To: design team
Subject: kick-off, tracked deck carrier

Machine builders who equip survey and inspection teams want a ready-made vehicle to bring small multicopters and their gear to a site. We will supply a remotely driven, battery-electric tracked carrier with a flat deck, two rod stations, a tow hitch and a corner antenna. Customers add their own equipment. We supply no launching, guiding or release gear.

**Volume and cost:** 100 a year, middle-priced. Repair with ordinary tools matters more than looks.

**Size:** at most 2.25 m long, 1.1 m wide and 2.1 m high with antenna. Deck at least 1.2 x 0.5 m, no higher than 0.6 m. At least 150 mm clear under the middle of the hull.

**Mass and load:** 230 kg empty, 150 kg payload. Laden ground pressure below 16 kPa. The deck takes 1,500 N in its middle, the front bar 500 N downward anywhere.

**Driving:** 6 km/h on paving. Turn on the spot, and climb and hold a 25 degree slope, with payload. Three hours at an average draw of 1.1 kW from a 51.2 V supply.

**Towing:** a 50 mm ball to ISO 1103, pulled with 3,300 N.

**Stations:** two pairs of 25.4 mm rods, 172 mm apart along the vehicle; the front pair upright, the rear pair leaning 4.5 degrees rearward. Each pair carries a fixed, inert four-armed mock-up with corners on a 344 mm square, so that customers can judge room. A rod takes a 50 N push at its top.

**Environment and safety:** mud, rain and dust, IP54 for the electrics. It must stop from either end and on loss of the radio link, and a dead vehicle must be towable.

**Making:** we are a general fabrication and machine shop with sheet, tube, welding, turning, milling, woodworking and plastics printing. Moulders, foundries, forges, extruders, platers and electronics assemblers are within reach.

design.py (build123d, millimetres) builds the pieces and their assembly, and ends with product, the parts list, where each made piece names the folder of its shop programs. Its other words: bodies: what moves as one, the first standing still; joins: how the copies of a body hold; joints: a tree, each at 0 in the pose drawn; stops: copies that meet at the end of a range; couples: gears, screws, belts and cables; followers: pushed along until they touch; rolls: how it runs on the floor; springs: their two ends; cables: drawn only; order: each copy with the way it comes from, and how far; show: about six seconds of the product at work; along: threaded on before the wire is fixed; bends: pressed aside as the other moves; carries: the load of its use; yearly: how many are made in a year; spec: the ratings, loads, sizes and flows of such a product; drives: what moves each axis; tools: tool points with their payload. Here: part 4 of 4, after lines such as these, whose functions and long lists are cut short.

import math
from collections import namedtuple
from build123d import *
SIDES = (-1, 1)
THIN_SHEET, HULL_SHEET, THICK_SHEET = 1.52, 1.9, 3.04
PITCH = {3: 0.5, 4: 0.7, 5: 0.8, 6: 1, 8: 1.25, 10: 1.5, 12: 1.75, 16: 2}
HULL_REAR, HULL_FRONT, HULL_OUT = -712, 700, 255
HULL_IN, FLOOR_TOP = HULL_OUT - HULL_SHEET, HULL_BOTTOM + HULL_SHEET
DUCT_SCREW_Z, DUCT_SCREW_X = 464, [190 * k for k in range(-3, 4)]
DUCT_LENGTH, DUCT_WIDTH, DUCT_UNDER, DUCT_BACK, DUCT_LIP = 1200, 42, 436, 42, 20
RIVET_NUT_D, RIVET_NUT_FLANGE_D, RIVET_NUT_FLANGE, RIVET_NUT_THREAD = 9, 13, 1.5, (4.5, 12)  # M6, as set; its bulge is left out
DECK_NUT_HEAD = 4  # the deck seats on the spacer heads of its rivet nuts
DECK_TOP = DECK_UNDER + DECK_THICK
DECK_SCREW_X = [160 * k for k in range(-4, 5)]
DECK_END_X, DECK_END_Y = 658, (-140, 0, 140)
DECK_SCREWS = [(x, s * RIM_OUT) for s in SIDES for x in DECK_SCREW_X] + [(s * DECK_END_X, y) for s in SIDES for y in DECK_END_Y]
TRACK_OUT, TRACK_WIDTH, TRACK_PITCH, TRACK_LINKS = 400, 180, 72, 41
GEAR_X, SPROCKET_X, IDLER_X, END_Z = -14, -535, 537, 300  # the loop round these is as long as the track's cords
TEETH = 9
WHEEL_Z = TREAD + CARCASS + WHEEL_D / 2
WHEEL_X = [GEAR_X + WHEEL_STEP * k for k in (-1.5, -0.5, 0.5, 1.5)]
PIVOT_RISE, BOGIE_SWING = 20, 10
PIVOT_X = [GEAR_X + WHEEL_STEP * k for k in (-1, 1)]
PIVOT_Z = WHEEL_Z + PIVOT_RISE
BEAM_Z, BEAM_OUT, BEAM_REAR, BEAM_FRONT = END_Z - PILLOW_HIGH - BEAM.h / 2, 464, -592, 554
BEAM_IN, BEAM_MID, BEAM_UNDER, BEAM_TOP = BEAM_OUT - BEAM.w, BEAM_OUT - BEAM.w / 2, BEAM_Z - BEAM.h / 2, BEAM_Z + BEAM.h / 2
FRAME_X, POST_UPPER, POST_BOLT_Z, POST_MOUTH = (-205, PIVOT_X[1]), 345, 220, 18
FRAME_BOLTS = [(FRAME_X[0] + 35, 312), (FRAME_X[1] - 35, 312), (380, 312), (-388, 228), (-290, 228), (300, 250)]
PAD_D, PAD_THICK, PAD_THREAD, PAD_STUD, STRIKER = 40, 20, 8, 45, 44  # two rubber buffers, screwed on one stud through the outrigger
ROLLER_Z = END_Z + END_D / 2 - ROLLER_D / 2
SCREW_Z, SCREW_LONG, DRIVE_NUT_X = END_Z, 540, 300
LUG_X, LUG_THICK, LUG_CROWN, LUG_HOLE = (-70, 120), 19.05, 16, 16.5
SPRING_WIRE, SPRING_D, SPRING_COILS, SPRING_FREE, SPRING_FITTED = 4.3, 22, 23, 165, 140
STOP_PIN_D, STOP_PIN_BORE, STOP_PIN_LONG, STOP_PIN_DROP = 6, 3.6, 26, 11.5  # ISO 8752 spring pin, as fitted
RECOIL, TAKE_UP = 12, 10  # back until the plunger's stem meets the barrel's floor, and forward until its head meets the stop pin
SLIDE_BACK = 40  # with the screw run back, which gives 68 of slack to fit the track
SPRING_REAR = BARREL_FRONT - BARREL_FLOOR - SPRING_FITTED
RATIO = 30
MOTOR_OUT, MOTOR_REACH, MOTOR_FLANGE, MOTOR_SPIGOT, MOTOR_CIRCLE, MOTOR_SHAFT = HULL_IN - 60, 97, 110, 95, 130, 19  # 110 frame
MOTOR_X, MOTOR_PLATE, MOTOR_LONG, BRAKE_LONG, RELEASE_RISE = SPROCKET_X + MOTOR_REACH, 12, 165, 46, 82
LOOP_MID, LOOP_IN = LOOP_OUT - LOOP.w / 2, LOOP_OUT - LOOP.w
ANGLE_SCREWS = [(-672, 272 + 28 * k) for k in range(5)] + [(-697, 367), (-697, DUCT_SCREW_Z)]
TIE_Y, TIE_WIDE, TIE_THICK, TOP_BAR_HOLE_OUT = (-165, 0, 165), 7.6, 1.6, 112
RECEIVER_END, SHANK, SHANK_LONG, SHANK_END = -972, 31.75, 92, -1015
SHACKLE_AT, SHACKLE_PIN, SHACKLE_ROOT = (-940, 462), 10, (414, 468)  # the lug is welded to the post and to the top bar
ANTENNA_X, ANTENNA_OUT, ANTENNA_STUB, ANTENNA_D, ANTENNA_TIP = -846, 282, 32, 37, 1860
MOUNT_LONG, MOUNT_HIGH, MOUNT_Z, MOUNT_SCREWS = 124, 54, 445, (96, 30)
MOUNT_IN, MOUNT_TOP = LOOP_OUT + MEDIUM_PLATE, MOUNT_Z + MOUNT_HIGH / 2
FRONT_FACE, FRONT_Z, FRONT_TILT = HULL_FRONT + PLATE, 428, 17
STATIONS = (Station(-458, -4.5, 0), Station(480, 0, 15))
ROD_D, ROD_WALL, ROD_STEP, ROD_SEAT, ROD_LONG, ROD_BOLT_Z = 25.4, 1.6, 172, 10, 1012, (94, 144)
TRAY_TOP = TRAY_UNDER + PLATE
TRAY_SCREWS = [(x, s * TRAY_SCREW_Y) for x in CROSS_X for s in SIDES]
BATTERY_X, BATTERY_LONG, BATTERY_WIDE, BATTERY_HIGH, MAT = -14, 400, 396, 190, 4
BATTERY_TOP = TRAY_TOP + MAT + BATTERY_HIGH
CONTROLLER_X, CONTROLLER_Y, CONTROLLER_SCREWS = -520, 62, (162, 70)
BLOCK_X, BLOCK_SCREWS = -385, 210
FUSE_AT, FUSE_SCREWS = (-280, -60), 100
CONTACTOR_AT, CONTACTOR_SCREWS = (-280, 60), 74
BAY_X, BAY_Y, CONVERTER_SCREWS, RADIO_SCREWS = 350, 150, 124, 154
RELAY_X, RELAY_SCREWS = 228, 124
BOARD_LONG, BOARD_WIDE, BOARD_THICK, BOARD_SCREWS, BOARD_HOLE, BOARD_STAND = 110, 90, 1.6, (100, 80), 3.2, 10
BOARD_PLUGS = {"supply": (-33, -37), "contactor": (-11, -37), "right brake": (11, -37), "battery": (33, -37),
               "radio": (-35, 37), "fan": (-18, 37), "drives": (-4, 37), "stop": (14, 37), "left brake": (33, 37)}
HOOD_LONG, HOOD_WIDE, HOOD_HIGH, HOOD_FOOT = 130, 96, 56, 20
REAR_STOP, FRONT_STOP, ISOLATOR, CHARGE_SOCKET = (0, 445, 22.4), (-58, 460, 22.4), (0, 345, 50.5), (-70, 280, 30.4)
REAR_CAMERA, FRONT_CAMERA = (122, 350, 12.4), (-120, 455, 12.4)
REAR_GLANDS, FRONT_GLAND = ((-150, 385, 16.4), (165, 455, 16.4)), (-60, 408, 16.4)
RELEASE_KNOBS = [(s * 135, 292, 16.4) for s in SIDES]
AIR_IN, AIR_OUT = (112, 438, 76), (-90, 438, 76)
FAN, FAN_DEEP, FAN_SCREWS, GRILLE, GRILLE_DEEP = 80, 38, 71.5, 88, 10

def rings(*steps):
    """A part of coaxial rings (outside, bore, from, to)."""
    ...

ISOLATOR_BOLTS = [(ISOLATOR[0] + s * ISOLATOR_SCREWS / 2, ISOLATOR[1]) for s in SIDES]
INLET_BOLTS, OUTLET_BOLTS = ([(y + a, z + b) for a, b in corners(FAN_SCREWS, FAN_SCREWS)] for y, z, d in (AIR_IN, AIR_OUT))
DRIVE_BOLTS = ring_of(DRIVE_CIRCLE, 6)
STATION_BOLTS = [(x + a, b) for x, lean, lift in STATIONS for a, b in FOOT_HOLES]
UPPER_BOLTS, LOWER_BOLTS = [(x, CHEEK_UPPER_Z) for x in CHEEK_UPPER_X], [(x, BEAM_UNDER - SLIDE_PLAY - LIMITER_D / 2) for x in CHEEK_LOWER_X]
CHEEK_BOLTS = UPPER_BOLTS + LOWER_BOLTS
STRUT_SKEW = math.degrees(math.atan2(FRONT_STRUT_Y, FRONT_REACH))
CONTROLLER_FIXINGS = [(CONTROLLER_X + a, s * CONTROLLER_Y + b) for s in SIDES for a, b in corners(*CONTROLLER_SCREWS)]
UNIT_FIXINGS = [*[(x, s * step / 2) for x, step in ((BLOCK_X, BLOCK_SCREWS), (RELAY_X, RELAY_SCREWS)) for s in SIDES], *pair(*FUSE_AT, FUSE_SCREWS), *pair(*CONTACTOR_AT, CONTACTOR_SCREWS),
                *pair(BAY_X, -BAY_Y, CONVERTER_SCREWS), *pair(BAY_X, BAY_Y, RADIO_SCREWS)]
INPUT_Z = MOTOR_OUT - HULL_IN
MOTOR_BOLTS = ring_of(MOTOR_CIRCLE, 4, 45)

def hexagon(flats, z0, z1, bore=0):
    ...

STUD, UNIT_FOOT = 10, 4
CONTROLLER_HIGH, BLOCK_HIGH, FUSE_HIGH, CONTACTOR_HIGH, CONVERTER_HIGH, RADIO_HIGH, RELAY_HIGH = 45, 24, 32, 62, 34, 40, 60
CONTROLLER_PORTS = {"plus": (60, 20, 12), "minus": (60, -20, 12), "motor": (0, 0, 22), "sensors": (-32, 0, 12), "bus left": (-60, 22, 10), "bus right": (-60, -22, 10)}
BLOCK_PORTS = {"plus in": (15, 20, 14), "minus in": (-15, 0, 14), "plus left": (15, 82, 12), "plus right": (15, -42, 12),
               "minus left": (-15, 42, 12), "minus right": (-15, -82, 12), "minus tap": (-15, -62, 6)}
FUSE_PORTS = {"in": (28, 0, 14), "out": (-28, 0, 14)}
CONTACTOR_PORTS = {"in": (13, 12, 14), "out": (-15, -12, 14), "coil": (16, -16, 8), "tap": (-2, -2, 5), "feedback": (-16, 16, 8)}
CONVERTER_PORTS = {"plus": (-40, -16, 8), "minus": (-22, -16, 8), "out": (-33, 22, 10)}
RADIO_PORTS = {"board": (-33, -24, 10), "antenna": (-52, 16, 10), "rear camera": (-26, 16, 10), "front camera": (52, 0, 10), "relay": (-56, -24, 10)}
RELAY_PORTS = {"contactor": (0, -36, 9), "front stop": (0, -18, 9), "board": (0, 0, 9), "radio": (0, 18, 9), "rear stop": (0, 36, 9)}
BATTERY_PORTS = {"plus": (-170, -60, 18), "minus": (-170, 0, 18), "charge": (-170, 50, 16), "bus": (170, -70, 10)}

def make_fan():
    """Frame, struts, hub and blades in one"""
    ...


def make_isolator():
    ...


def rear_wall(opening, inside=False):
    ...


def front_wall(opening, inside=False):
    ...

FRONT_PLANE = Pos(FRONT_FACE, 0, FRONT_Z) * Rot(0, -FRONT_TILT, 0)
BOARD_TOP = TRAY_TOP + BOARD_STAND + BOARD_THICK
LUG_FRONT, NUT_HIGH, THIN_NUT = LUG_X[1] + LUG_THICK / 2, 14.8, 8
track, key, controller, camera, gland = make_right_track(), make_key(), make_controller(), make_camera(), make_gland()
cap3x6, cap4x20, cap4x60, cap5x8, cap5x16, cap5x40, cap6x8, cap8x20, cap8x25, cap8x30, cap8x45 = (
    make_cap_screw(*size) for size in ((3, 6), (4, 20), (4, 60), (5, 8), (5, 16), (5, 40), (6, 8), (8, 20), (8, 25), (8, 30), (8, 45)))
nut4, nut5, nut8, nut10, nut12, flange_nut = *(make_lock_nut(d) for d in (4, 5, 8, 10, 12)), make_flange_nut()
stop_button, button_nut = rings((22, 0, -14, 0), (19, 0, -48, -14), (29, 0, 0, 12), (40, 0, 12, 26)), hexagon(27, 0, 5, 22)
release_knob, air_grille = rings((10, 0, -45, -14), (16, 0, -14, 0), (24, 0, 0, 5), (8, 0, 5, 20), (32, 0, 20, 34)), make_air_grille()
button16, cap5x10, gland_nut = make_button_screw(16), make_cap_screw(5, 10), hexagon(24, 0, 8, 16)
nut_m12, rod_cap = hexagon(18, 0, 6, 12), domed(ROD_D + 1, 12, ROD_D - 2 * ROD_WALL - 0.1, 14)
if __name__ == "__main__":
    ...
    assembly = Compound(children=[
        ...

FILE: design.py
        *[place * stop_button for place in (rear_wall(REAR_STOP), front_wall(FRONT_STOP))],  # Stop button
        *[place * button_nut for place in (rear_wall(REAR_STOP, True), front_wall(FRONT_STOP, True))],  # Button nut
        *[rear_wall(at) * release_knob for at in RELEASE_KNOBS],  # Release knob
        *[rear_wall(at, inside=True) * gland_nut for at in RELEASE_KNOBS],  # Release nut
        rear_wall(ISOLATOR) * make_isolator(),  # Isolator-1
        *[rear_wall(at) * Pos(0, 0, 5) * cap5x16 for at in ISOLATOR_BOLTS],  # Isolator screw
        *[rear_wall(at, inside=True) * nut5 for at in ISOLATOR_BOLTS],  # Isolator nut
        rear_wall(CHARGE_SOCKET) * rings((30, 0, -24, 0), (38, 0, 0, 4), (33, 0, 4, 20)),  # Charge socket-1
        rear_wall(CHARGE_SOCKET, inside=True) * hexagon(36, 0, 6, 30),  # Socket nut-1
        *[place * air_grille for place in (rear_wall(AIR_OUT), front_wall(AIR_IN))],  # Air grille
        *[rear_wall(at) * Pos(0, 0, GRILLE_DEEP) * cap4x20 for at in OUTLET_BOLTS],  # Grille screw
        *[rear_wall(at, inside=True) * nut4 for at in OUTLET_BOLTS],  # Grille nut
        front_wall(AIR_IN, inside=True) * make_fan(),  # Fan-1
        *[front_wall(at) * Pos(0, 0, GRILLE_DEEP) * cap4x60 for at in INLET_BOLTS],  # Fan screw
        *[front_wall(at, inside=True) * Pos(0, 0, FAN_DEEP) * nut4 for at in INLET_BOLTS],  # Fan nut
        *[place * camera for place in (rear_wall(REAR_CAMERA), front_wall(FRONT_CAMERA))],  # Camera
        *[place * nut_m12 for place in (rear_wall(REAR_CAMERA, True), front_wall(FRONT_CAMERA, True))],  # Panel nut
        *[place * gland for place in (*map(rear_wall, REAR_GLANDS), front_wall(FRONT_GLAND))],  # Gland
        *[place * gland_nut for place in (*[rear_wall(at, True) for at in REAR_GLANDS], front_wall(FRONT_GLAND, True))],  # Gland nut
    ])


# ---------------------------------------------------------------- the product

GREEN, OLIVE, BLACK, ZINC = "#2b3124 paint", "#3a3e2b paint", "black paint", "zinc steel"
S235, S355, C45, AL6061, AL5052 = "mild steel S235", "structural steel S355", "steel C45", "aluminium 6061-T6", "aluminium 5052-H32"
CRMO, POM, PLYWOOD, NR, EPDM, FOAM = "alloy steel 42CrMo4", "acetal (POM)", "plywood", "rubber NR", "rubber EPDM", "foam"
SIDE_NAMES = ("right", "left")


def made(material, finish, *names, folder=None):
    return {name: {"folder": folder or name.lower().replace(" ", "_"), "material": material, "finish": finish} for name in names}


def bought(what, *names, **facts):
    return {name: {"bought": what, **facts} for name in names}


def thread(male, d, start, end, pitch=None):
    point = lambda p: list(p) if isinstance(p, tuple) else [0, 0, p]
    return {"male": male, "d": d, "pitch": pitch or PITCH[d], "from": point(start), "to": point(end)}


def copies(name, count=1, group=0):
    """The names of one of several equal groups of copies."""
    return [f"{name}-{group * count + k + 1}" for k in range(count)]


def each(group, *names):
    """One group's copies of several pieces; (name, count) where it has more than one."""
    return [copy for name in names for copy in copies(*(name if isinstance(name, tuple) else (name, 1)), group)]


def joined(how, first, second):
    return [[a, b, how] for a in first for b in second]


def welds(group, *pairs):
    return [join for a, b in pairs for join in joined("weld", each(group, a), each(group, b))]


steel = dict(material="steel", finish=ZINC)
plastic = dict(material="PA6", finish="black plastic")
alloy = dict(material="aluminium", finish="aluminium")
GEARBOX = f"helical-bevel gearbox {RATIO}:1, 200 Nm, 30 mm hollow shaft"
MOTOR = "brushless motor 48 V 1.8 kW 4500 rpm with Hall sensors, thermistor and 12 V 5 Nm spring brake with release lever"
PILLOW = "pressed steel pillow block SBPP205 with self-aligning sealed ball bearing, 25 mm bore"
ANTENNA = "omnidirectional glass-fibre antenna with sprung base"
SHACKLE = "D shackle 10 mm with screw pin"

pieces = {
    **made(S235, GREEN, "Hull floor", "Hull side", "Rim rail", "Rear rim", "Front rim", "Side rail", "Hitch foot", "Hitch stub", "Hitch arm",
           "Hitch post", "Hitch diagonal", "Hitch skid", "Hitch strut", "Hitch stay", "Top bar", "Top bar cap", "Tow bar", "Hitch tie", "Receiver", "Chain eye", "Hitch gusset",
           "Shackle lug", "Antenna pad", "Front foot", "Front arm", "Front strut", "Front bar", "Front brace", "Front gusset", "Bar pad", "Screw lug", "Tapped lug",
           "Pillow sleeve", "Battery strap", "Tray bearer", "Right corner angle", "Left corner angle", "Striker"),
    **made(S235, GREEN, "Beam sleeve"),
    **made(S355, GREEN, "Cross member", "Hull post", "Post boss", "Frame plate", "Outrigger", "Front outrigger", "Outrigger gusset", "Rocker tab", "Side beam", "Rocker shaft",
           "Inner cheek", "Rear rocker", "Front rocker", "Pivot tube"),
    **made(S355, OLIVE, "Rear bracket", "Front bracket", "V link", "Outer cheek"),
    **made(C45, ZINC, "Pivot pin", "Wheel axle", "Idler axle", "Roller axle", "Link spacer", "Link collar", "Idler collar", "Shaft spacer"),
    **made(C45, "blackened steel", "Spring plunger"),
    **made(AL6061, "black anodised aluminium", "Spring barrel", "Arm knob"),
    **made("spring steel", BLACK, "Recoil spring"),
    **made(S235, ZINC, "Wheel spacer", "Idler spacer", "Roller spacer", "Axle spacer", "Cheek spacer"),
    **made(S235, ZINC, "Mount sleeve", "Star sleeve", folder="mount_sleeve"),
    **made(C45, GREEN, "Pivot boss", "Wall housing", "Sprocket hub"),
    **made(C45, BLACK, "Ball shank"),
    **made(CRMO, "blackened steel", "Drive shaft"),
    **made(AL6061, "#565a50 paint", "Wheel hub", "Return roller"),
    **made(AL6061, GREEN, "Inner rim", "Outer rim"),
    **made(AL6061, "#23271f paint", "Rod", "Arm cross"),
    **made(AL5052, "aluminium", "Tray", "Cable duct", "Board hood"),
    **made(POM, "black plastic", "Idler", "Drive star"),
    **made("PETG", "#252c25 plastic", "Leaning foot", "Upright foot", "Rod collar"),
    **made("PA12", "#252c25 paint", "Saddle"),
    **made("PETG", "#57523f plastic", "Antenna mount"),
    **made(PLYWOOD, "#a3a69a paint", "Deck"),
    **made(NR, "black rubber", "Tyre"),
    **made(EPDM, "black rubber", "Housing gasket", "Battery mat", "Strap pad"),
    **made(FOAM, "black rubber", "Deck gasket"),  # closed-cell EPDM
    **made("FR4", "green plastic", "Vehicle board"),

    **bought("rubber track 180x72x41 with steel cords and inner drive lugs, right hand", "Right track", material="rubber", finish="#2e2e31 rubber", grams=15000),
    **bought("rubber track 180x72x41 with steel cords and inner drive lugs, left hand", "Left track", material="rubber", finish="#2e2e31 rubber", grams=15000),
    **bought(GEARBOX, "Gearbox case", **alloy, grams=4300, threads=[
        *[thread(False, 8, (x, y, 0), (x, y, -22)) for x, y in DRIVE_BOLTS],
        *[thread(False, 8, (MOTOR_REACH, y, INPUT_Z + z), (MOTOR_REACH - MOTOR_PLATE, y, INPUT_Z + z)) for y, z in MOTOR_BOLTS]]),
    **bought(GEARBOX, "Gearbox output", **steel, grams=1400),
    **bought(GEARBOX, "Gearbox input", **steel, grams=350),
    **bought(MOTOR, "Motor stator", material="aluminium", finish=BLACK, grams=3900),
    **bought(MOTOR, "Motor rotor", **steel, grams=1700),
    **bought(MOTOR, "Motor brake", material="steel", finish="blackened steel", grams=1300),
    # Every ball bearing is sealed on both sides (2RS); those with a pressed outer ring have C3 clearance.
    **bought("BEARING 6204", *[f"{at} {ring} ring" for at in ("Wheel", "Roller") for ring in ("inner", "outer")]),
    **bought("BEARING 6205", "Idler inner ring", "Idler outer ring"),
    **bought(PILLOW, "Pillow block", material="steel", finish=GREEN, grams=200),
    **bought(PILLOW, "Pillow inner ring", **steel, grams=80),
    **bought("ball bearing 6206-2RS, 30x62x16", "Wall inner ring", **steel, grams=110),
    **bought("ball bearing 6206-2RS, 30x62x16", "Wall outer ring", **steel, grams=90),
    **bought("corrugated tolerance ring 52x54x15", "Tolerance ring", material="stainless steel", finish="stainless steel", grams=5),
    **bought("double-lip shaft seal 35x47x7 NBR", "Shaft seal", material="rubber NBR", finish="black rubber", grams=15),
    **bought("flanged bronze bush 20x26x25 with grease grooves", "Pivot bush", material="bronze", finish="bronze", grams=45),
    **bought("V-ring seal VA-32 NBR", "Pivot seal", material="rubber NBR", finish="black rubber", grams=2),
    **bought("grease nipple DIN 71412 A M6", "Grease nipple", **steel, threads=[thread(True, 6, 0, -5.5)]),
    **bought("rubber buffer 40x20 on a steel base, M8 female", "Stop pad", material="rubber", finish="black rubber", grams=45, threads=[thread(False, 8, 0, PAD_THREAD)]),
    **bought(f"ROD M8x{PAD_STUD}", "Pad stud"),
    **bought("parallel key DIN 6885 A 8x7x50", "Key", material="steel", finish="steel"),
    **bought("washer DIN 7349 M12", "Shaft washer", **steel),
    **{name: bought(f"hexagon flange bolt DIN 6921 M12x{length}", name, **steel, threads=[thread(True, 12, 0, -length)])[name] for name, length in (
        ("Rocker bolt", 20), ("Wheel bolt", 20), ("Idler bolt", 30), ("Roller bolt", 20), ("Roller foot bolt", 30), ("Shaft bolt", 30), ("Link bolt", 40))},
    **{name: bought(f"blind rivet nut M6, flat head 13x{head}", name, **steel, threads=[thread(False, 6, -RIVET_NUT_THREAD[0], -RIVET_NUT_THREAD[1])])[name]
       for name, head in (("Deck nut", DECK_NUT_HEAD), ("Tray nut", RIVET_NUT_FLANGE), ("Fixing nut", RIVET_NUT_FLANGE))},
    **bought("flange nut DIN 6923 M6", "Station nut", material="stainless steel", finish="stainless steel", threads=[thread(False, 6, 0, 6)]),
    **bought("hexagon standoff M3x10, male and female", "Standoff", material="brass", finish="brass", threads=[thread(True, 3, 0, -4), thread(False, 3, BOARD_STAND, BOARD_STAND - 7)]),
    **bought("ISO10642 M6x30", "Deck screw", material="stainless steel", finish="#a3a69a paint"),
    **bought("ISO10642 M8x60", "Star screw"),
    **bought("ISO4017 M6x16", "Blanking bolt"),
    **bought("ISO4017 M8x16", "Boss bolt", "Gusset bolt"),
    **bought("ISO4017 M8x40", "Cheek bolt"),
    **bought("ISO4017 M10x20", "Pin bolt"),
    **bought("ISO4017 M10x25", "Frame bolt", "Post bolt", "Front bolt"),
    **bought("ISO4017 M10x35", "Lower link bolt"),
    **bought("ISO4017 M10x45", "Bracket bolt"),
    **bought("ISO4017 M10x60", "Upper link bolt", "Pillow bolt"),
    **bought("ISO4017 M10x80", "Shank bolt", finish="blackened steel"),
    **bought("ISO4017 M12x30", "Hitch bolt", finish="blackened steel"),
    **bought("ISO4017 M12x35", "Tab bolt"),
    **bought("ISO4762 M3x6", "Board screw"),
    **bought("ISO4762 M4x20", "Grille screw", finish="blackened steel"),
    **bought("ISO4762 M4x60", "Fan screw", finish="blackened steel"),
    **bought("ISO4762 M5x8", "Hood screw"),
    **bought("ISO4762 M5x10", "Unit screw"),
    **bought("ISO4762 M5x16", "Isolator screw"),
    **bought("ISO4762 M5x40", "Rod screw", "Saddle screw", finish="blackened steel"),
    **bought("ISO4762 M6x8", "Strap screw"),
    **bought("ISO4762 M8x20", "Sprocket screw"),
    **bought("ISO4762 M8x25", "Motor screw"),
    **bought("ISO4762 M8x30", "Housing screw"),
    **bought("ISO4762 M8x45", "Mount screw", finish="blackened steel"),
    **bought("ISO7380 M6x8", "Angle screw"),
    **bought("ISO7380 M6x10", "Duct screw"),
    **bought("ISO7380 M6x16", "Knob screw"),
    **bought("ISO7380 M6x20", "Tray screw"),
    **bought("ISO7380 M6x25", "Station screw", material="stainless steel"),
    **bought("ISO10511 M4", "Grille nut", "Fan nut"),
    **bought("ISO7040 M5", "Rod nut", "Isolator nut"),
    **bought("ISO7040 M8", "Gusset nut"),
    **bought("ISO7040 M10", "Frame nut", "Bracket nut", "Link nut", "Pillow nut", "Front nut", "Shank nut"),
    **bought("ISO7040 M12", "Hitch nut", "Tab nut"),
    **bought("ISO4032 M16", "Lock nut", "Drive nut"),
    **bought("ISO4035 M16", "Jam nut", "Ball nut"),
    **bought("ISO4035 M16x1.5", "Gland nut", "Release nut"),
    **bought("ISO4035 M12x1.5", "Panel nut"),
    **bought("washer DIN 7349 M10", "Pin washer", **steel),
    **bought("wide washer DIN 9021 M6", "Station washer", material="steel", finish="blackened steel"),
    **bought("ISO7089 M8", "Mount washer", finish="blackened steel"),
    **bought("ISO7089 M10", "Pillow washer"),
    **bought(f"ROD M16x{SCREW_LONG}", "Tension screw", finish="blackened steel"),
    **bought(f"spring pin ISO 8752 {STOP_PIN_D}x{STOP_PIN_LONG}", "Stop pin", material="spring steel", finish="blackened steel"),
    **bought("CLINCH M6", "Duct nut"),
    **bought("INSERT M5x8", "Bridge insert"),
    **bought("GLAND M16", "Gland", finish="black plastic"),
    **bought("ribbed tube plug 25.4x25.4", "Rim plug", **plastic),
    **bought("ribbed tube plug 19x32", "Rail plug", **plastic),
    **bought("ribbed tube plug 38x38", "Front bar plug", **plastic),
    **bought("domed tube plug 25.4", "Rod cap", **plastic),
    **bought("cable tie 7.6 mm", "Cable tie", **plastic),
    **bought("tow ball 50 mm ISO 1103, M16 shank", "Tow ball", material="steel", finish="chrome", threads=[thread(True, 16, 0, -SHANK - 10)]),
    **bought(SHACKLE, "Shackle bow", **steel, threads=[thread(False, 10, -8, -18)]),
    **bought(SHACKLE, "Shackle pin", **steel, threads=[thread(True, 10, -8, -18)]),
    **bought(ANTENNA, "Antenna base", material="aluminium", finish="#1d1d21 paint", grams=1100, threads=[thread(True, ANTENNA_STUB, 2 - MOUNT_HIGH, -MOUNT_HIGH - 8, 1.5)]),
    **bought("lock nut M32x1.5", "Antenna nut", material="brass", finish=BLACK, threads=[thread(False, ANTENNA_STUB, 0, 6, 1.5)]),
    **bought(ANTENNA, "Antenna tube", material="glass fibre", finish="#3d3f2d plastic", grams=650),
    **bought(ANTENNA, "Antenna cap", **plastic, grams=25),
    **bought("LiFePO4 battery pack 51.2 V 72 Ah, 150 A, with protection board, thermistors, fused charge port, CAN and two handles", "Battery", material="steel", finish="#24466e paint", grams=32000),
    **bought("brushless motor controller 48 V 100 A with CAN and regeneration", "Motor controller", **alloy, grams=900),
    **bought("two-pole distribution block 250 A 80 V", "Distribution block", **plastic, grams=420),
    **bought("fuse 150 A 80 V in a covered holder", "Main fuse", **plastic, grams=160),
    **bought("contactor 200 A 80 V with precharge, fused tap, mirror contact and 12 V 6 W coil", "Contactor", **plastic, grams=450),
    **bought("DC-DC converter 48 V to 12 V 120 W, fused", "Converter", **alloy, grams=400),
    **bought("radio link and repeater 12 V 25 W with two camera inputs, and two-channel stop and reset outputs", "Radio", material="aluminium", finish=BLACK, grams=550),
    **bought("two-channel safety relay 12 V 2 W, 6 A, with monitored reset and contactor feedback", "Safety relay", **plastic, grams=220),
    **bought("fan 80x80x38, 12 V 9 W", "Fan", **plastic, grams=170),
    **bought("louvred filter grille for an 80 mm fan, with mat and gasket, IP54", "Air grille", **plastic, grams=45),
    **bought("turn-to-lock pull knob with Bowden cable, sealed, M16x1.5", "Release knob", material="steel", finish="black plastic", grams=150, threads=[thread(True, 16, 0, -14, 1.5)]),
    **bought("day and infrared camera 12 V 3 W, IP67", "Camera", material="aluminium", finish="#26242c paint", grams=220, threads=[thread(True, 12, 0, -12, 1.5)]),
    **bought("latching emergency stop switch 22 mm, two break contacts, IP67", "Stop button", material="PA6", finish="#a02018 plastic", grams=60, threads=[thread(True, 22, 0, -14, 1)]),
    **bought("panel nut M22x1", "Button nut", **plastic, threads=[thread(False, 22, 0, 5, 1)]),
    **bought("battery isolator and resettable circuit breaker 100 A 80 V, IP67", "Isolator", **plastic, grams=260),
    **bought("capped charge socket 30 A 80 V, IP67", "Charge socket", **plastic, grams=70, threads=[thread(True, 30, 0, -14, 1.5)]),
    **bought("panel nut M30x1.5", "Socket nut", **plastic, threads=[thread(False, 30, 0, 6, 1.5)]),
}

bodies, joints, couples, followers, stops, bends, springs, drives, joins = {"hull": []}, [], [], [], [], [], [], [], []
Y_AXIS, X_AXIS = [0, 1, 0], [1, 0, 0]
# The tension screw runs back until the slide is right back, and forward as far as the track may stretch
SCREW_RANGE = [360 * travel / PITCH[16] for travel in (-SLIDE_BACK, TAKE_UP)]


def moving(name, kind, on, at, axis, members, **more):
    bodies[name] = members
    joints.append({"name": name, "type": kind, "on": on, "moves": name, "at": list(at), "axis": axis, **more})


for i, (s, side) in enumerate(zip(SIDES, SIDE_NAMES)):
    belt, y = f"{side.title()} track-1", s * TRACK_OUT
    sprocket, slide, seat, screw, lock, bogie = (f"{side} {name}" for name in ("sprocket", "tension slide", "spring seat", "tension screw", "lock nut", "front bogie"))
    moving(sprocket, "hinge", "hull", (SPROCKET_X, y, END_Z), Y_AXIS, each(
        i, "Drive shaft", ("Key", 2), "Sprocket hub", "Inner rim", "Drive star", ("Star sleeve", TEETH), "Outer rim", ("Star screw", TEETH), ("Sprocket screw", 6), "Shaft spacer",
        "Shaft washer", "Shaft bolt", "Wall inner ring", "Pillow inner ring", "Gearbox output"))
    moving(f"{side} rotor", "hinge", "hull", (MOTOR_X, s * MOTOR_OUT, END_Z), X_AXIS, each(i, "Motor rotor", "Gearbox input"))
    couples.append({"follows": f"{side} rotor", "drive": sprocket, "ratio": s * RATIO, "between": each(i, "Gearbox input", "Gearbox output"), "unit": True})
    # 3.8 Nm rated at the motor, 30:1 at 93%; the controller limits it to 6.1 Nm. On 51.2 V it reaches 154 rpm, which is 6 km/h.
    # Empty, level ground asks 32 Nm, a turn on the spot 83, and a 25 degree slope 86. With 150 kg on the deck they ask 50, 130 and 135:
    # the last two lie between rated and peak, for the minute or so that the thermistor allows. The brake's 150 Nm holds that slope, which takes 88.
    drives.append({"joint": sprocket, "by": each(i, "Motor stator", "Motor rotor"), "rated": 105, "peak": 170, "speed": 925, "brake": True})

    on_screw = lambda x: [x, s * BEAM_MID, SCREW_Z]
    moving(screw, "screw", "hull", on_screw(LUG_X[1]), X_AXIS, each(i, "Tension screw", "Drive nut", "Jam nut"), pitch=PITCH[16], range=SCREW_RANGE,
           holds_by=each(i, "Lock nut", "Tapped lug"), after={lock: -SCREW_RANGE[0]})
    moving(lock, "screw", screw, on_screw(LUG_FRONT), X_AXIS, each(i, "Lock nut"), pitch=PITCH[16], range=[0, -SCREW_RANGE[0]])
    # The track's pull holds the slide against the spring, and the plunger against the screw's tip
    moving(seat, "slide", "hull", on_screw(SPRING_REAR), X_AXIS, each(i, "Spring plunger", "Recoil spring"), range=[-SLIDE_BACK, TAKE_UP], holds_by="load")
    followers.append({"joint": seat, "between": each(i, "Spring plunger", "Tension screw"), "toward": -1})
    moving(slide, "slide", seat, (IDLER_X, s * BEAM_MID, BEAM_Z), X_AXIS, each(
        i, "Inner cheek", "Outer cheek", "Spring barrel", "Stop pin", ("Cheek spacer", len(LOWER_BOLTS)), ("Cheek bolt", len(CHEEK_BOLTS)), "Axle spacer", "Idler axle",
        ("Idler inner ring", 2), "Idler spacer", "Idler collar", "Idler bolt"), range=[-RECOIL, TAKE_UP], holds_by="load")
    springs.append({"copy": each(i, "Recoil spring")[0], "from": [seat, on_screw(SPRING_REAR)], "to": [slide, on_screw(SPRING_REAR + SPRING_FITTED)]})
    stops += [{"joint": slide, "at": -RECOIL, "between": each(i, "Spring barrel", "Spring plunger")},
              {"joint": slide, "at": TAKE_UP, "between": each(i, "Stop pin", "Spring plunger")}]
    moving(f"{side} idler", "hinge", slide, (IDLER_X, y, END_Z), Y_AXIS, each(i, "Idler", ("Tolerance ring", 2), ("Idler outer ring", 2)))
    moving(f"{side} return roller", "hinge", "hull", (GEAR_X, y, ROLLER_Z), Y_AXIS, each(i, "Return roller", ("Roller outer ring", 2)))
    on_belt = {f"{side} idler": each(i, "Idler")[0], f"{side} return roller": each(i, "Return roller")[0]}

    moving(bogie, "hinge", "hull", (PIVOT_X[1], y, PIVOT_Z), Y_AXIS, each(i, "Front rocker", ("Striker", 2), "Pivot tube", ("Pivot bush", 2), ("Pivot seal", 2))
        + copies("Wheel bolt", 3, i)[1:] + each(2 * i + 1, ("Wheel axle", 2), ("Rocker bolt", 2), ("Wheel inner ring", 4), ("Wheel spacer", 2)),
        range=[-BOGIE_SWING, BOGIE_SWING], holds_by="load")
    stops += [{"joint": bogie, "at": at, "between": each(2 * i + k, "Striker", "Stop pad")} for k, at in enumerate((BOGIE_SWING, -BOGIE_SWING))]
    joins += welds(i, ("Rear rocker", "Rocker shaft"), ("Front rocker", "Pivot tube")) + joined("press", each(i, ("Pivot bush", 2), ("Pivot seal", 2)), each(i, "Pivot tube"))
    for b, carrier in enumerate(("hull", bogie)):
        for k in (2 * b, 2 * b + 1):
            wheel, w = f"{side} road wheel {k + 1}", 4 * i + k
            moving(wheel, "hinge", carrier, (WHEEL_X[k], y, WHEEL_Z), Y_AXIS, each(w, "Wheel hub", ("Tyre", 2), ("Wheel outer ring", 2)))
            joins += joined("overmould", each(w, ("Tyre", 2)), each(w, "Wheel hub")) + joined("press", each(w, ("Wheel outer ring", 2)), each(w, "Wheel hub"))
            on_belt[wheel] = copies("Tyre", 2, w)[1]
    couples += [{"follows": name, "drive": sprocket, "between": [copy, *each(i, "Drive star")], "belt": belt} for name, copy in on_belt.items()]
    bends += [[belt, *each(i, "Idler")]]

    outriggers = each(i, ("Outrigger", 2), "Front outrigger")
    joins += joined("weld", each(i, "Frame plate", "Side beam"), outriggers)
    joins += [[*each(i, "Rocker tab"), outriggers[0], "weld"]]
    joins += welds(i, ("Hull side", "Rim rail"), ("Hull side", "Side rail"), ("Side beam", ("Pillow sleeve", 2)), ("Front rocker", ("Striker", 2)),
                   ("Side beam", "Screw lug"), ("Side beam", "Tapped lug"), ("Side beam", ("Beam sleeve", 4)), ("Frame plate", ("Outrigger gusset", 2)), ("Hull side", ("Hull post", 2)),
                   ("Hitch foot", "Hitch stub"), ("Hitch stub", "Hitch arm"),
                   ("Hitch arm", "Hitch post"), ("Hitch post", "Hitch diagonal"), ("Hitch diagonal", "Hitch skid"), ("Hitch skid", "Hitch foot"), ("Hitch stay", "Hitch foot"),
                   ("Hitch gusset", "Hitch stub"), ("Shackle lug", "Hitch post"), ("Front foot", "Front arm"), ("Front arm", "Front brace"), ("Front gusset", "Front arm"))
    for k in range(len(FRAME_X)):
        joins += welds(2 * i + k, ("Hull post", "Post boss")) + joined("weld", each(2 * i + k, "Hull post"), [*each(k, "Cross member"), "Hull floor-1"])
        joins += joined("weld", each(2 * i + k, "Outrigger gusset"), [outriggers[k + 1]])
        joins += joined("press", each(2 * i + k, "Tolerance ring"), each(i, "Idler") + each(2 * i + k, "Idler outer ring"))
    joins += [[*each(i, own), shared, "weld"] for own, shared in (
        ("Hull side", "Hull floor-1"), ("Hull side", "Rear rim-1"), ("Hull side", "Front rim-1"), ("Hitch post", "Top bar-1"), ("Shackle lug", "Top bar-1"), ("Top bar cap", "Top bar-1"),
        ("Hitch diagonal", "Tow bar-1"), ("Hitch stay", "Tow bar-1"), ("Hitch skid", "Hitch tie-1"), ("Hitch strut", "Tow bar-1"), ("Hitch strut", "Top bar-1"), ("Front arm", "Front bar-1"), ("Front brace", "Front bar-1"))]
    for part, seat in ((("Roller outer ring", 2), "Return roller"), ("Shaft seal", "Wall housing"), ("Stop pin", "Spring barrel"),
                       ("Wall inner ring", "Drive shaft"), (("Duct nut", len(DUCT_SCREW_X)), "Cable duct")):
        joins += joined("press", each(i, part), each(i, seat))
    joins += [[f"{name} plug-{i + k}", *each(i, rail), "press"] for name, rail in (("Rim", "Rim rail"), ("Rail", "Side rail")) for k in (1, 3)]
    joins += [[*each(i, "Front bar plug"), "Front bar-1", "press"], [*each(i, "Strap pad", "Battery strap"), "glue"]]
    moving(f"{side} shackle", "hinge", "hull", (SHACKLE_AT[0], s * LOOP_MID, SHACKLE_AT[1]), Y_AXIS, each(i, "Shackle bow", "Shackle pin"), slack=True)
    joins += joined("press", each(i, ("Bridge insert", 2)), [("Leaning foot-1", "Upright foot-1")[i]])  # knurled, and melted in

joins += joined("weld", ["Hull floor-1"], ["Rear rim-1", "Front rim-1", "Tray bearer-1", *copies("Cross member", 2)])
joins += joined("tie", copies("Cable tie", len(TIE_Y)), ["Top bar-1"])
joins += joined("weld", ["Receiver-1"], ["Tow bar-1", "Chain eye-1"]) + joined("weld", ["Front strut-1"], ["Front bar-1", "Front foot-3"])
joins += [["Antenna pad-1", "Hitch arm-1", "weld"], ["Bar pad-1", "Front bar-1", "weld"]]
joins += [[*each(k, "Rod cap", "Rod"), "glue"] for k in range(4)] + [["Battery mat-1", "Tray-1", "glue"], ["Deck gasket-1", "Deck-1", "glue"]]
RIM_TUBES = [tube for tube in copies("Rim rail", 2) for x in DECK_SCREW_X] + [tube for tube in ("Rear rim-1", "Front rim-1") for y in DECK_END_Y]
TRAY_TUBES = [tube for tube in ("Tray bearer-1", *copies("Cross member", 2)) for s in SIDES]
for name, tubes in (("Deck nut", RIM_TUBES), ("Tray nut", TRAY_TUBES), ("Fixing nut", copies("Rim rail", 2) + copies("Hitch arm", 2))):
    joins += [[*each(k, name), tube, "crimp"] for k, tube in enumerate(tubes)]
# Screws in tapped holes are set with thread locker, bearings in aluminium with retaining compound, and every bolt through the hull's walls
# with sealant; the deck's screws go in dry, inside the gasket's width. The hull's seams are welded tight, and dressed flush under the deck gasket.
# None of these compounds is listed


# Rails and leads
# 51.2 V from the battery: 150 A main fuse, 100 A isolating breaker (an overload trips this, and it is reset from outside), contactor and distribution
#   block on 25 mm2, then 16 mm2 to each 100 A controller.
# Each motor: three phases of 6 mm2 (42 A rated, 67 A peak) and a Hall and thermistor lead, both from its controller.
# 12 V, 10 A, from the converter, which hangs on a fused tap ahead of the contactor's contacts: to the vehicle board, and from there, each on a fuse of
#   its own, to the radio and its two cameras (2.6 A), the fan (0.75 A) and the safety relay.
# Switched 12 V, through the safety relay's two contacts, and one fuse and one transistor each on the vehicle board: the contactor's coil (0.5 A)
#   and both brakes (1 A each). Both stop buttons and the radio's stop and link-loss contacts lie in series in each of the relay's two channels.
#   Any of them opens the contactor and lets both brakes close, whatever the processor does; the relay resets only on the operator's
#   order, and only if the contactor's mirror contact shows it open.
# To tow a dead vehicle, each brake is lifted by its Bowden cable, from a knob on the rear wall.
# 5 V and 3.3 V, 0.1 A, are made on the vehicle board. CAN joins it to both controllers and to the battery's protection board;
#   the battery and the right controller end the bus. Leads are tied down every 200; their ties, mounts and plugs are left out
def lead(d, colour, *points):
    """A cable through corner points, each rounded to 3.5 diameters."""
    points = [Vector(p) for p in points]
    ways = [(b - a).normalized() for a, b in zip(points, points[1:])]
    through = [(points[0], ways[0])]
    for corner, before, after in zip(points[1:], ways, ways[1:]):
        back = max(3.5 * d * math.tan(math.radians(before.get_angle(after)) / 2), d)
        through += [(corner - before * back, before), (corner + after * back, after)]
    through.append((points[-1], ways[-1]))
    return {"d": d, "finish": f"{colour} rubber", "through": [["hull", [round(v, 2) for v in p], [round(v, 3) for v in way]] for p, way in through]}


def terminals(x, y, high, ports):
    return {name: (x + a, y + b, TRAY_TOP + high + STUD) for name, (a, b, d) in ports.items()}


def level(point, z):
    return (point[0], point[1], z)


def arch(start, end, z):
    return [start, level(start, z), level(end, z), end]


# In the ducts the leads lie on tie mounts, which hold them 3 clear of the sheet and its cut ends
DUCT_LANES, DUCT_RUN, DUCT_OVER, DUCT_RAMP = [HULL_IN - DUCT_WIDTH + 7 + 5.5 * k for k in range(5)], DUCT_UNDER + 7, 476, 70


def into_duct(side, lane, way, *points):
    """From points, up over the duct's lip and down into a lane, heading along X."""
    x, y = points[-1][0], side * DUCT_LANES[lane]
    return [*points, level(points[-1], DUCT_OVER), (x, y, DUCT_OVER), (x + way * DUCT_RAMP, y, DUCT_RUN)]


def ducted(side, lane, front, rear):
    return into_duct(side, lane, -1, *front) + into_duct(side, lane, 1, *rear)[::-1]


def from_board(name):
    """Up from a socket of the board, and out under the hood."""
    x, y = BOARD_PLUGS[name]
    return [(BAY_X + x, y, BOARD_TOP), (BAY_X + x, y, BOARD_TOP + 26), (BAY_X + x, math.copysign(HOOD_WIDE / 2 + 27, y), BOARD_TOP + 26)]


battery = terminals(BATTERY_X, 0, MAT + BATTERY_HIGH, BATTERY_PORTS)
fuse, contactor = terminals(*FUSE_AT, FUSE_HIGH, FUSE_PORTS), terminals(*CONTACTOR_AT, CONTACTOR_HIGH, CONTACTOR_PORTS)
block = terminals(BLOCK_X, 0, BLOCK_HIGH, BLOCK_PORTS)
converter, radio = terminals(BAY_X, -BAY_Y, CONVERTER_HIGH, CONVERTER_PORTS), terminals(BAY_X, BAY_Y, RADIO_HIGH, RADIO_PORTS)
relay = terminals(RELAY_X, 0, RELAY_HIGH, RELAY_PORTS)
controllers = [terminals(CONTROLLER_X, s * CONTROLLER_Y, CONTROLLER_HIGH, CONTROLLER_PORTS) for s in SIDES]
isolator_studs = [[(x, ISOLATOR[0] + s * 16, ISOLATOR[1]) for x in (HULL_REAR + 45 + STUD, HULL_REAR + 140)] for s in SIDES]
(coax_y, coax_z, _), (camera_y, camera_z, _) = REAR_GLANDS

antenna_socket = (ANTENNA_X, -ANTENNA_OUT, MOUNT_TOP - MOUNT_HIGH - 26)
rear_lens, front_lens = (HULL_REAR - 32, REAR_CAMERA[0] - 10, REAR_CAMERA[1] + 21), (HULL_FRONT + 26, FRONT_CAMERA[0], FRONT_CAMERA[1] - 21)
charge_pins = (HULL_REAR + 24, *CHARGE_SOCKET[:2])
fan_lead = (HULL_FRONT - HULL_SHEET - FAN_DEEP, AIR_IN[0] + 24, AIR_IN[1] - 35)
LOW_ARCH, MIDDLE_ARCH, HIGH_ARCH = TRAY_TOP + 82, TRAY_TOP + 106, BATTERY_TOP + 44

cables = [
    lead(9, "red", *arch(battery["plus"], fuse["in"], HIGH_ARCH)),
    lead(9, "red", fuse["out"], level(fuse["out"], ISOLATOR[1]), *isolator_studs[0][::-1]),
    lead(9, "red", *isolator_studs[1], level(contactor["in"], ISOLATOR[1]), contactor["in"]),
    lead(9, "red", *arch(contactor["out"], block["plus in"], MIDDLE_ARCH)),
    lead(9, "black", *arch(battery["minus"], block["minus in"], HIGH_ARCH)),
    lead(7, "black", charge_pins, (HULL_REAR + 72, *CHARGE_SOCKET[:2]), (HULL_REAR + 72, CHARGE_SOCKET[0], HIGH_ARCH + 16), level(battery["charge"], HIGH_ARCH + 16), battery["charge"]),
    lead(3, "red", *ducted(-1, 0, [converter["plus"]], [contactor["tap"]])),
    lead(3, "black", *ducted(-1, 1, [converter["minus"]], [block["minus tap"]])),
    lead(4, "black", *ducted(-1, 2, from_board("contactor"), [contactor["coil"]])),
    lead(4, "black", *ducted(1, 2, from_board("drives"), [controllers[1]["bus left"]])),
    lead(4, "black", *arch(controllers[1]["bus right"], controllers[0]["bus left"], LOW_ARCH)),
    lead(4, "black", *from_board("battery"), *arch(battery["bus"], from_board("battery")[-1], HIGH_ARCH)[2::-1]),
    lead(5, "black", *from_board("supply"), *arch(converter["out"], from_board("supply")[-1], LOW_ARCH)[2::-1]),
    lead(5, "black", *from_board("radio"), *arch(radio["board"], from_board("radio")[-1], LOW_ARCH)[2::-1]),
    lead(3, "black", *from_board("fan"), level(from_board("fan")[-1], fan_lead[2]), (fan_lead[0] - 60, *fan_lead[1:]), fan_lead),
    lead(5, "yellow", *from_board("stop"), *arch(relay["board"], from_board("stop")[-1], MIDDLE_ARCH)[2::-1]),
    lead(4, "yellow", *arch(relay["radio"], radio["relay"], MIDDLE_ARCH + 12)),
    lead(3, "yellow", *ducted(-1, 3, [relay["contactor"]], [contactor["feedback"]])),
    lead(4, "yellow", *into_duct(1, 3, -1, relay["rear stop"]), (HULL_REAR + 78, DUCT_LANES[3], DUCT_RUN), (HULL_REAR + 78, *REAR_STOP[:2]), (HULL_REAR + 48, *REAR_STOP[:2])),
    lead(4, "yellow", relay["front stop"], level(relay["front stop"], FRONT_STOP[1]), (HULL_FRONT - 100, *FRONT_STOP[:2]), (HULL_FRONT - 48, *FRONT_STOP[:2])),
    lead(5, "black", *into_duct(1, 0, -1, radio["antenna"]), (HULL_REAR + 100, DUCT_LANES[0], DUCT_RUN), (HULL_REAR + 36, 170, 412), (HULL_REAR + 36, coax_y, coax_z),
         (HULL_REAR - 70, coax_y, coax_z), level(antenna_socket, antenna_socket[2] - 30), antenna_socket),
    lead(5, "black", *into_duct(1, 1, -1, radio["rear camera"]), (HULL_REAR + 60, DUCT_LANES[1], DUCT_RUN), (HULL_REAR + 40, camera_y, camera_z), (HULL_REAR - 62, camera_y, camera_z),
         (HULL_REAR - 70, camera_y + 30, 408), level(rear_lens, 398), rear_lens),
    lead(5, "black", radio["front camera"], level(radio["front camera"], FRONT_GLAND[1]), (HULL_FRONT - 24, *FRONT_GLAND[:2]), (HULL_FRONT + 66, *FRONT_GLAND[:2]),
         (HULL_FRONT + 66, FRONT_CAMERA[0], FRONT_GLAND[1]), level(front_lens, FRONT_GLAND[1]), front_lens),
]
for s, side, ports, (knob_y, knob_z, _) in zip(SIDES, SIDE_NAMES, controllers, RELEASE_KNOBS):
    on_motor = lambda x, z, inboard=0: (MOTOR_X + x, s * (MOTOR_OUT - inboard), END_Z + z)
    cables += [
        lead(7, "red", *arch(block[f"plus {side}"], ports["plus"], LOW_ARCH)),
        lead(7, "black", *arch(block[f"minus {side}"], ports["minus"], LOW_ARCH)),
        lead(12, "orange", *arch(ports["motor"], on_motor(82, 75, 14), 422)),
        lead(5, "black", *arch(ports["sensors"], on_motor(122, 75, 14), 400)),
        lead(4, "black", *ducted(s, 4, from_board(f"{side} brake"), [on_motor(MOTOR_LONG + 36, 60)])),
        lead(5, "grey", (HULL_REAR + 45, knob_y, knob_z), (HULL_REAR + 75, knob_y, knob_z), (SPROCKET_X, knob_y, END_Z + RELEASE_RISE),
             on_motor(20, RELEASE_RISE), on_motor(MOTOR_LONG, RELEASE_RISE)),
    ]


def put(names, way=None, travel=60):
    step = {"put": [names] if isinstance(names, str) else names}
    return {**step, "from": [round(v, 4) for v in way], "travel": travel} if way else step


def led(names, *moves):
    return {"put": [names] if isinstance(names, str) else names, "path": [list(m) for m in moves]}


def group(name, *steps):
    return {"group": name, "steps": list(steps)}


UP, DOWN, FORE, AFT, INTO_HULL = (0, 0, 1), (0, 0, -1), (1, 0, 0), (-1, 0, 0), 360
RISE = (math.cos(math.radians(FRONT_TILT)), 0, math.sin(math.radians(FRONT_TILT)))
order = [put("Hull floor-1"), put(["Tray bearer-1", *copies("Cross member", 2)], UP, INTO_HULL)]
order += [put(each(i, "Hull side"), (0, s, 0)) for i, s in enumerate(SIDES)] + [put(["Rear rim-1", "Front rim-1"], UP)]
for k in range(2 * len(FRAME_X)):
    order += [group(f"post {k + 1}", put(each(k, "Hull post")), put(each(k, "Post boss"), (0, 1, 0))), put(f"@post {k + 1}", UP, INTO_HULL)]
order += [put(each(i, "Rim rail", "Side rail"), (0, s, 0)) for i, s in enumerate(SIDES)]
order += [put(each(k, ("Rim plug", 2), ("Rail plug", 2)), way, 160) for k, way in enumerate((AFT, FORE))]
order += [put(copies("Deck nut", len(DECK_SCREWS)), UP), *[put(names, UP, INTO_HULL) for names in (copies("Tray nut", len(TRAY_SCREWS)), "Tray-1", copies("Tray screw", len(TRAY_SCREWS)))]]
order += [led(["Right corner angle-1", "Left corner angle-1"], (80, 0, 0), (0, 0, INTO_HULL))]
order += [put(each(i, *names), (0, s, 0)) for i, s in enumerate(SIDES) for names in ([("Angle screw", len(ANGLE_SCREWS)), "Fixing nut"], ["Blanking bolt"])]


def wheel_steps(hub, rings_name, spacer_name, n, s, first=()):
    """A hub with its two bearings and the spacer between them, built aside; first are its two tyres or tolerance rings."""
    inner, outer = (copies(f"{rings_name} {ring} ring", 2, n) for ring in ("inner", "outer"))
    return [put(hub), *[put(ring, (0, way, 0)) for ring, way in zip(first, (-s, s))],
            put([inner[0], outer[0]], (0, -s, 0)), put(each(n, spacer_name), (0, s, 0), 140), put([inner[1], outer[1]], (0, s, 0))]


for i, (s, side) in enumerate(zip(SIDES, SIDE_NAMES)):
    OUT, IN, one = (0, s, 0), (0, -s, 0), lambda *names: each(i, *names)
    inboard = lambda names, far=50: led(names, (0, -s * far, 0), (0, 0, INTO_HULL))
    keys = copies("Key", 2, i)
    order += [
        group(f"{side} housing", put(one("Wall housing")), put(one("Shaft seal"), OUT), put(one("Housing gasket"), IN)),
        group(f"{side} shaft", put(one("Drive shaft")), put(f"@{side} housing", IN, 110), put(one("Wall inner ring", "Wall outer ring"), IN, 100), put(keys, UP)),
        put(f"@{side} shaft", OUT, 100),
        group(f"{side} drive", put(one("Gearbox case", "Gearbox output", "Gearbox input")), put(one("Motor stator", "Motor rotor", "Motor brake"), FORE), put(one(("Motor screw", 4)), FORE, 230)),
        inboard(f"@{side} drive", 80), put(one(("Housing screw", 6)), OUT, 220),
        group(f"{side} sprocket", put(one("Sprocket hub")), put(one("Inner rim"), OUT, 80), put(one(("Sprocket screw", 6)), IN),
              *[put(one(name), OUT, 80) for name in ("Drive star", ("Star sleeve", TEETH), "Outer rim", ("Star screw", TEETH))]),
        put(f"@{side} sprocket", OUT, 130), put(one("Shaft spacer"), OUT),
    ]
    pads, nuts, bushes, seals = copies("Stop pad", 2, i), copies("Bracket nut", 4, i), copies("Pivot bush", 2, i), copies("Pivot seal", 2, i)
    frame = [put(one("Frame plate")), put(one(("Outrigger", 2), "Front outrigger"), OUT), put(one(("Outrigger gusset", 2)), UP), put(one("Rocker tab"), DOWN),
             put(one("Side beam"), OUT), put(one(("Beam sleeve", 4)), OUT), put(one(("Pillow sleeve", 2)), UP), put(one("Screw lug", "Tapped lug"), UP, 120),
             put(one("Pad stud"), FORE), put(pads[0], AFT), put(pads[1], FORE)]
    rockers = {"Rear": [put(one("Rocker shaft")), put(one("Rear rocker"), IN, 90)],
               "Front": [put(one("Pivot tube")), put(one("Front rocker"), IN, 80), put(one(("Striker", 2)), UP),
                         put(bushes[0], IN), put(bushes[1], OUT), put(seals[0], IN), put(seals[1], OUT)]}
    hanging = {"Rear": [led(f"@bogie {2 * i + 1}", (0, s * 6, 0), (0, 0, -200)), put(one("Tab bolt"), OUT, 50), put(one("Tab nut"), IN, 25)],
               "Front": [put(f"@bogie {2 * i + 2}", DOWN, 200), put(one("Pivot pin"), OUT, 240), put(one("Grease nipple"), OUT)]}
    for b, end in enumerate(rockers):
        n = 2 * i + b
        bolts = copies("Wheel bolt", 3, i)[:1] if b == 0 else copies("Wheel bolt", 3, i)[1:]
        for w in (2 * n, 2 * n + 1):
            order.append(group(f"road wheel {w + 1}", *wheel_steps(each(w, "Wheel hub"), "Wheel", "Wheel spacer", w, s, each(w, ("Tyre", 2)))))
        order += [
            group(f"bogie {n + 1}", *rockers[end], put(each(n, ("Wheel axle", 2)), OUT), put(each(n, ("Rocker bolt", 2)), IN),
                  *[put(f"@road wheel {w + 1}", OUT, 160) for w in (2 * n, 2 * n + 1)], put(bolts, OUT)),
            group(f"bracket {n + 1}", put(one(f"{end} bracket")), put(each(n, "Pivot boss"), IN), put(each(n, ("Boss bolt", 3)), OUT)),
        ]
        frame += [*hanging[end], put(each(n, "Pin washer"), IN), put(each(n, "Pin bolt"), IN), put(f"@bracket {n + 1}", OUT)]
    order += [
        group(f"{side} idler", *wheel_steps(one("Idler"), "Idler", "Idler spacer", i, s, one(("Tolerance ring", 2)))),
        group(f"{side} barrel", put(one("Spring barrel")), put(one("Recoil spring"), AFT, 190), put(one("Spring plunger"), AFT, 190), put(one("Stop pin"), OUT)),
        group(f"{side} slide", put(one("Inner cheek")), put(f"@{side} barrel", OUT), put(one(("Cheek spacer", len(LOWER_BOLTS)), "Axle spacer"), OUT), put(one("Outer cheek"), OUT),
              put(one(("Cheek bolt", len(CHEEK_BOLTS))), OUT), put(one("Idler collar"), IN), put(f"@{side} idler", IN), put(one("Idler axle"), IN, 130), put(one("Idler bolt"), OUT)),
        group(f"{side} screw", put(one("Tension screw")), *[put(name, FORE, 340) for name in one("Lock nut", "Drive nut", "Jam nut")]),
        group(f"{side} frame", *frame, put(one(("Bracket bolt", 3)), OUT), put(one("Link spacer", ("Link collar", 2)), OUT), put(one("V link"), OUT),
              put(one("Link bolt", "Upper link bolt", "Lower link bolt"), OUT, 80), led(nuts, (0, -s * 20, 0), (0, 0, 150)), put(one("Link nut"), IN, 25),
              put(f"@{side} screw", FORE, 800), put(f"@{side} slide", FORE, 220)),
        put(f"@{side} frame", OUT, 240), led(one(("Frame bolt", len(FRAME_BOLTS))), (0, -s * 150, 0), (0, 0, INTO_HULL)), put(one(("Frame nut", len(FRAME_BOLTS))), OUT, 25),
        put(one(("Post bolt", 2)), OUT, 30),
        put(one("Pillow block", "Pillow inner ring"), OUT), put(one(("Pillow bolt", 2)), DOWN, 80), put(one(("Pillow washer", 2)), UP, 30), put(one(("Pillow nut", 2)), UP, 30),
        put(one("Shaft washer"), OUT), put(one("Shaft bolt"), OUT),
        group(f"{side} roller", *wheel_steps(one("Return roller"), "Roller", "Roller spacer", i, s), put(one("Roller axle"), IN, 80), put(one("Roller bolt"), OUT)),
        put(f"@{side} roller", OUT, 240), inboard(one("Roller foot bolt")),
        {"put": [f"{side.title()} track-1"], "in_place": "wound"},  # an endless belt, worked on sideways with the tension screw run back
        group(f"{side} loop", put(one("Hitch foot")), put(one("Hitch stub", "Hitch skid"), AFT), put(one("Hitch arm", "Hitch diagonal"), AFT), put(one("Hitch post"), AFT),
              put(one("Hitch gusset"), OUT), put(one("Shackle lug"), AFT)),
    ]

STRUT_WAY = -Plane(FRONT_PLANE * Rot(0, 0, STRUT_SKEW)).x_dir
from_inside = lambda names, way: led(names, (way * 80, 0, 0), (0, 0, INTO_HULL))
order += [
    put(["Stop button-1", "Isolator-1", "Charge socket-1", "Air grille-1", "Camera-1", "Gland-1", "Gland-2", *copies("Release knob", 2)], AFT, 65),
    put(copies("Isolator screw", 2) + copies("Grille screw", 4), AFT, 40),
    from_inside(["Button nut-1", "Socket nut-1", "Panel nut-1", *copies("Gland nut", 2), *copies("Isolator nut", 2), *copies("Grille nut", 4), *copies("Release nut", 2)], 1),
    put(["Stop button-2", "Air grille-2", "Camera-2", "Gland-3"], FORE), from_inside(["Button nut-2", "Fan-1", "Panel nut-2", "Gland nut-3"], -1),
    put(copies("Fan screw", 4), FORE, 70), from_inside(copies("Fan nut", 4), -1),
    group("hitch frame", put("Tow bar-1"), put("Receiver-1", AFT), put("Chain eye-1", DOWN), put(copies("Hitch stay", 2), FORE), put(copies("Hitch strut", 2), UP), put("@right loop", (0, -1, 0)),
          put("Hitch tie-1", (0, 1, 0), 100), put("@left loop", (0, 1, 0)), put("Top bar-1", UP), *[put(each(i, "Top bar cap"), (0, s, 0)) for i, s in enumerate(SIDES)],
          put("Antenna pad-1", (0, -1, 0)), *[put(each(2 + i, name), (0, -s, 0)) for i, s in enumerate(SIDES) for name in ("Fixing nut", "Blanking bolt")],
          {"put": copies("Cable tie", len(TIE_Y)), "in_place": "tied"}),
    put("@hitch frame", AFT, 80), *[led(bolt, (-33, 0, 0), (0, 0, drop), (0, s * 300, 0)) for i, s in enumerate(SIDES) for bolt, drop in zip(copies("Hitch bolt", 2, i), (-5, -60))],
    from_inside(copies("Hitch nut", 4), 1),
    group("ball", put("Ball shank-1"), put("Tow ball-1", UP), put("Ball nut-1", DOWN)), put("@ball", AFT, 80), put("Shank bolt-1", UP, 100), put("Shank nut-1", DOWN),
    *[step for i in range(2) for step in (put(each(i, "Shackle bow"), AFT), put(each(i, "Shackle pin"), (0, -1, 0)))],
    put("Antenna mount-1", (0, -1, 0)), *[put(copies(f"Mount {name}", 4), (0, -1, 0)) for name in ("sleeve", "washer", "screw")],
    put(["Antenna base-1", "Antenna tube-1", "Antenna cap-1"], UP, 100), put("Antenna nut-1", DOWN, 35),
    group("front frame", put("Front bar-1"), put(copies("Front arm", 2), [-v for v in RISE]), put("Front strut-1", tuple(STRUT_WAY)), put(copies("Front foot", 3), AFT),
          put("Bar pad-1", UP), *[put(each(i, "Front brace", "Front gusset"), (0, s, 0)) for i, s in enumerate(SIDES)]),
    put("@front frame", FORE, 80), put(copies("Front bolt", 6), FORE, 40), from_inside(copies("Front nut", 6), -1),
    *[step for i, s in enumerate(SIDES) for step in (put(each(i, "Front bar plug", "Gusset bolt"), (0, s, 0)), put(each(i, "Gusset nut"), (0, -s, 0), 20))],
    put([*copies("Motor controller", 2), "Distribution block-1", "Main fuse-1", "Contactor-1", "Converter-1", "Radio-1", "Safety relay-1", *copies("Standoff", 4), "Battery mat-1"], UP, INTO_HULL),
    put(copies("Unit screw", len(CONTROLLER_FIXINGS + UNIT_FIXINGS)), UP, INTO_HULL),
    *[put(names, UP, INTO_HULL) for names in ("Vehicle board-1", copies("Board screw", 4), "Board hood-1", copies("Hood screw", 4))],
]
for i, (s, side) in enumerate(zip(SIDES, SIDE_NAMES)):
    order += [group(f"{side} duct", put(each(i, "Cable duct")), put(each(i, ("Duct nut", len(DUCT_SCREW_X))), (0, -s, 0))), put(f"@{side} duct", UP, 100),
              put(each(i, ("Duct screw", len(DUCT_SCREW_X))), (0, s, 0)), group(f"{side} strap", put(each(i, "Battery strap")), put(each(i, "Strap pad"), DOWN, 220))]
order += [put("Battery-1", UP, INTO_HULL), put("@right strap", UP, INTO_HULL), put("@left strap", UP, INTO_HULL), put(copies("Strap screw", 4), UP, INTO_HULL)]

deck_steps = [put("Deck-1"), put("Deck gasket-1", DOWN), put(["Leaning foot-1", "Upright foot-1"], UP), put(copies("Station washer", len(STATION_BOLTS)), UP, 220),
              put(copies("Station screw", len(STATION_BOLTS)), UP, 220), put(copies("Station nut", len(STATION_BOLTS)), DOWN),
              put(copies("Bridge insert", 4), UP, 130)]
for i in range(2):
    order.append(group(f"cross {i + 1}", put(each(i, "Arm cross")), put(each(i, ("Arm knob", 4)), UP), put(each(i, ("Knob screw", 4)), DOWN)))
    deck_steps += [put(f"@cross {i + 1}", UP, 130), put(each(i, "Saddle"), UP, 130), put(each(i, ("Saddle screw", 2)), UP, 130)]
order += [group("deck", *deck_steps), put("@deck", UP), put(copies("Deck screw", len(DECK_SCREWS)), UP)]
for i, station in enumerate(STATIONS):
    along_rod = (math.sin(math.radians(station.lean)), 0, math.cos(math.radians(station.lean)))
    order += [put(each(i, ("Rod", 2)), along_rod, 220), put(each(i, ("Rod collar", 2)), along_rod, ROD_LONG), put(each(i, ("Rod cap", 2)), along_rod),
              put(each(i, ("Rod screw", 4)), (0, -1, 0), 45), put(each(i, ("Rod nut", 4)), (0, 1, 0), 20)]

product = {
    "name": "Tracked deck carrier",
    "yearly": 100,
    "pieces": pieces,
    "bodies": bodies,
    "joins": joins,
    "joints": joints,
    "couples": couples,
    "followers": followers,
    "stops": stops,
    "bends": bends,
    "springs": springs,
    "rolls": {"along": X_AXIS, "wheels": [["right road wheel 2", "Tyre-4"]], "driven_by": "right road wheel 2"},
    "drives": drives,
    "tools": [{"on": "Deck-1", "at": [0, 0, DECK_TOP], "payload_kg": 150}],
    "carries": [{"on": ["Deck-1"], "newtons": 1500}],
    "cables": cables,
    "order": order,
    "show": [
        {"move": {"right sprocket": 720, "left sprocket": 720}, "seconds": 3},
        {"move": {"right sprocket": 0, "left sprocket": 0}, "seconds": 3},
    ],
    "spec": {"grams": 230000, "volts": 51.2, "watts": 1100, "run_hours": 3, "ip": 54,
             "loads": [{"on": "Tow ball-1", "newtons": 3300, "way": [-1, 0, 0]}, {"on": "Front bar-1", "newtons": 500, "way": [0, 0, -1]},
                       {"on": "Deck-1", "newtons": 1500, "way": [0, 0, -1], "at": [0, 0, DECK_TOP]},  # the whole payload in its middle
                       *[{"joint": f"{side} sprocket", "newton_metres": 170} for side in SIDE_NAMES]]},
}
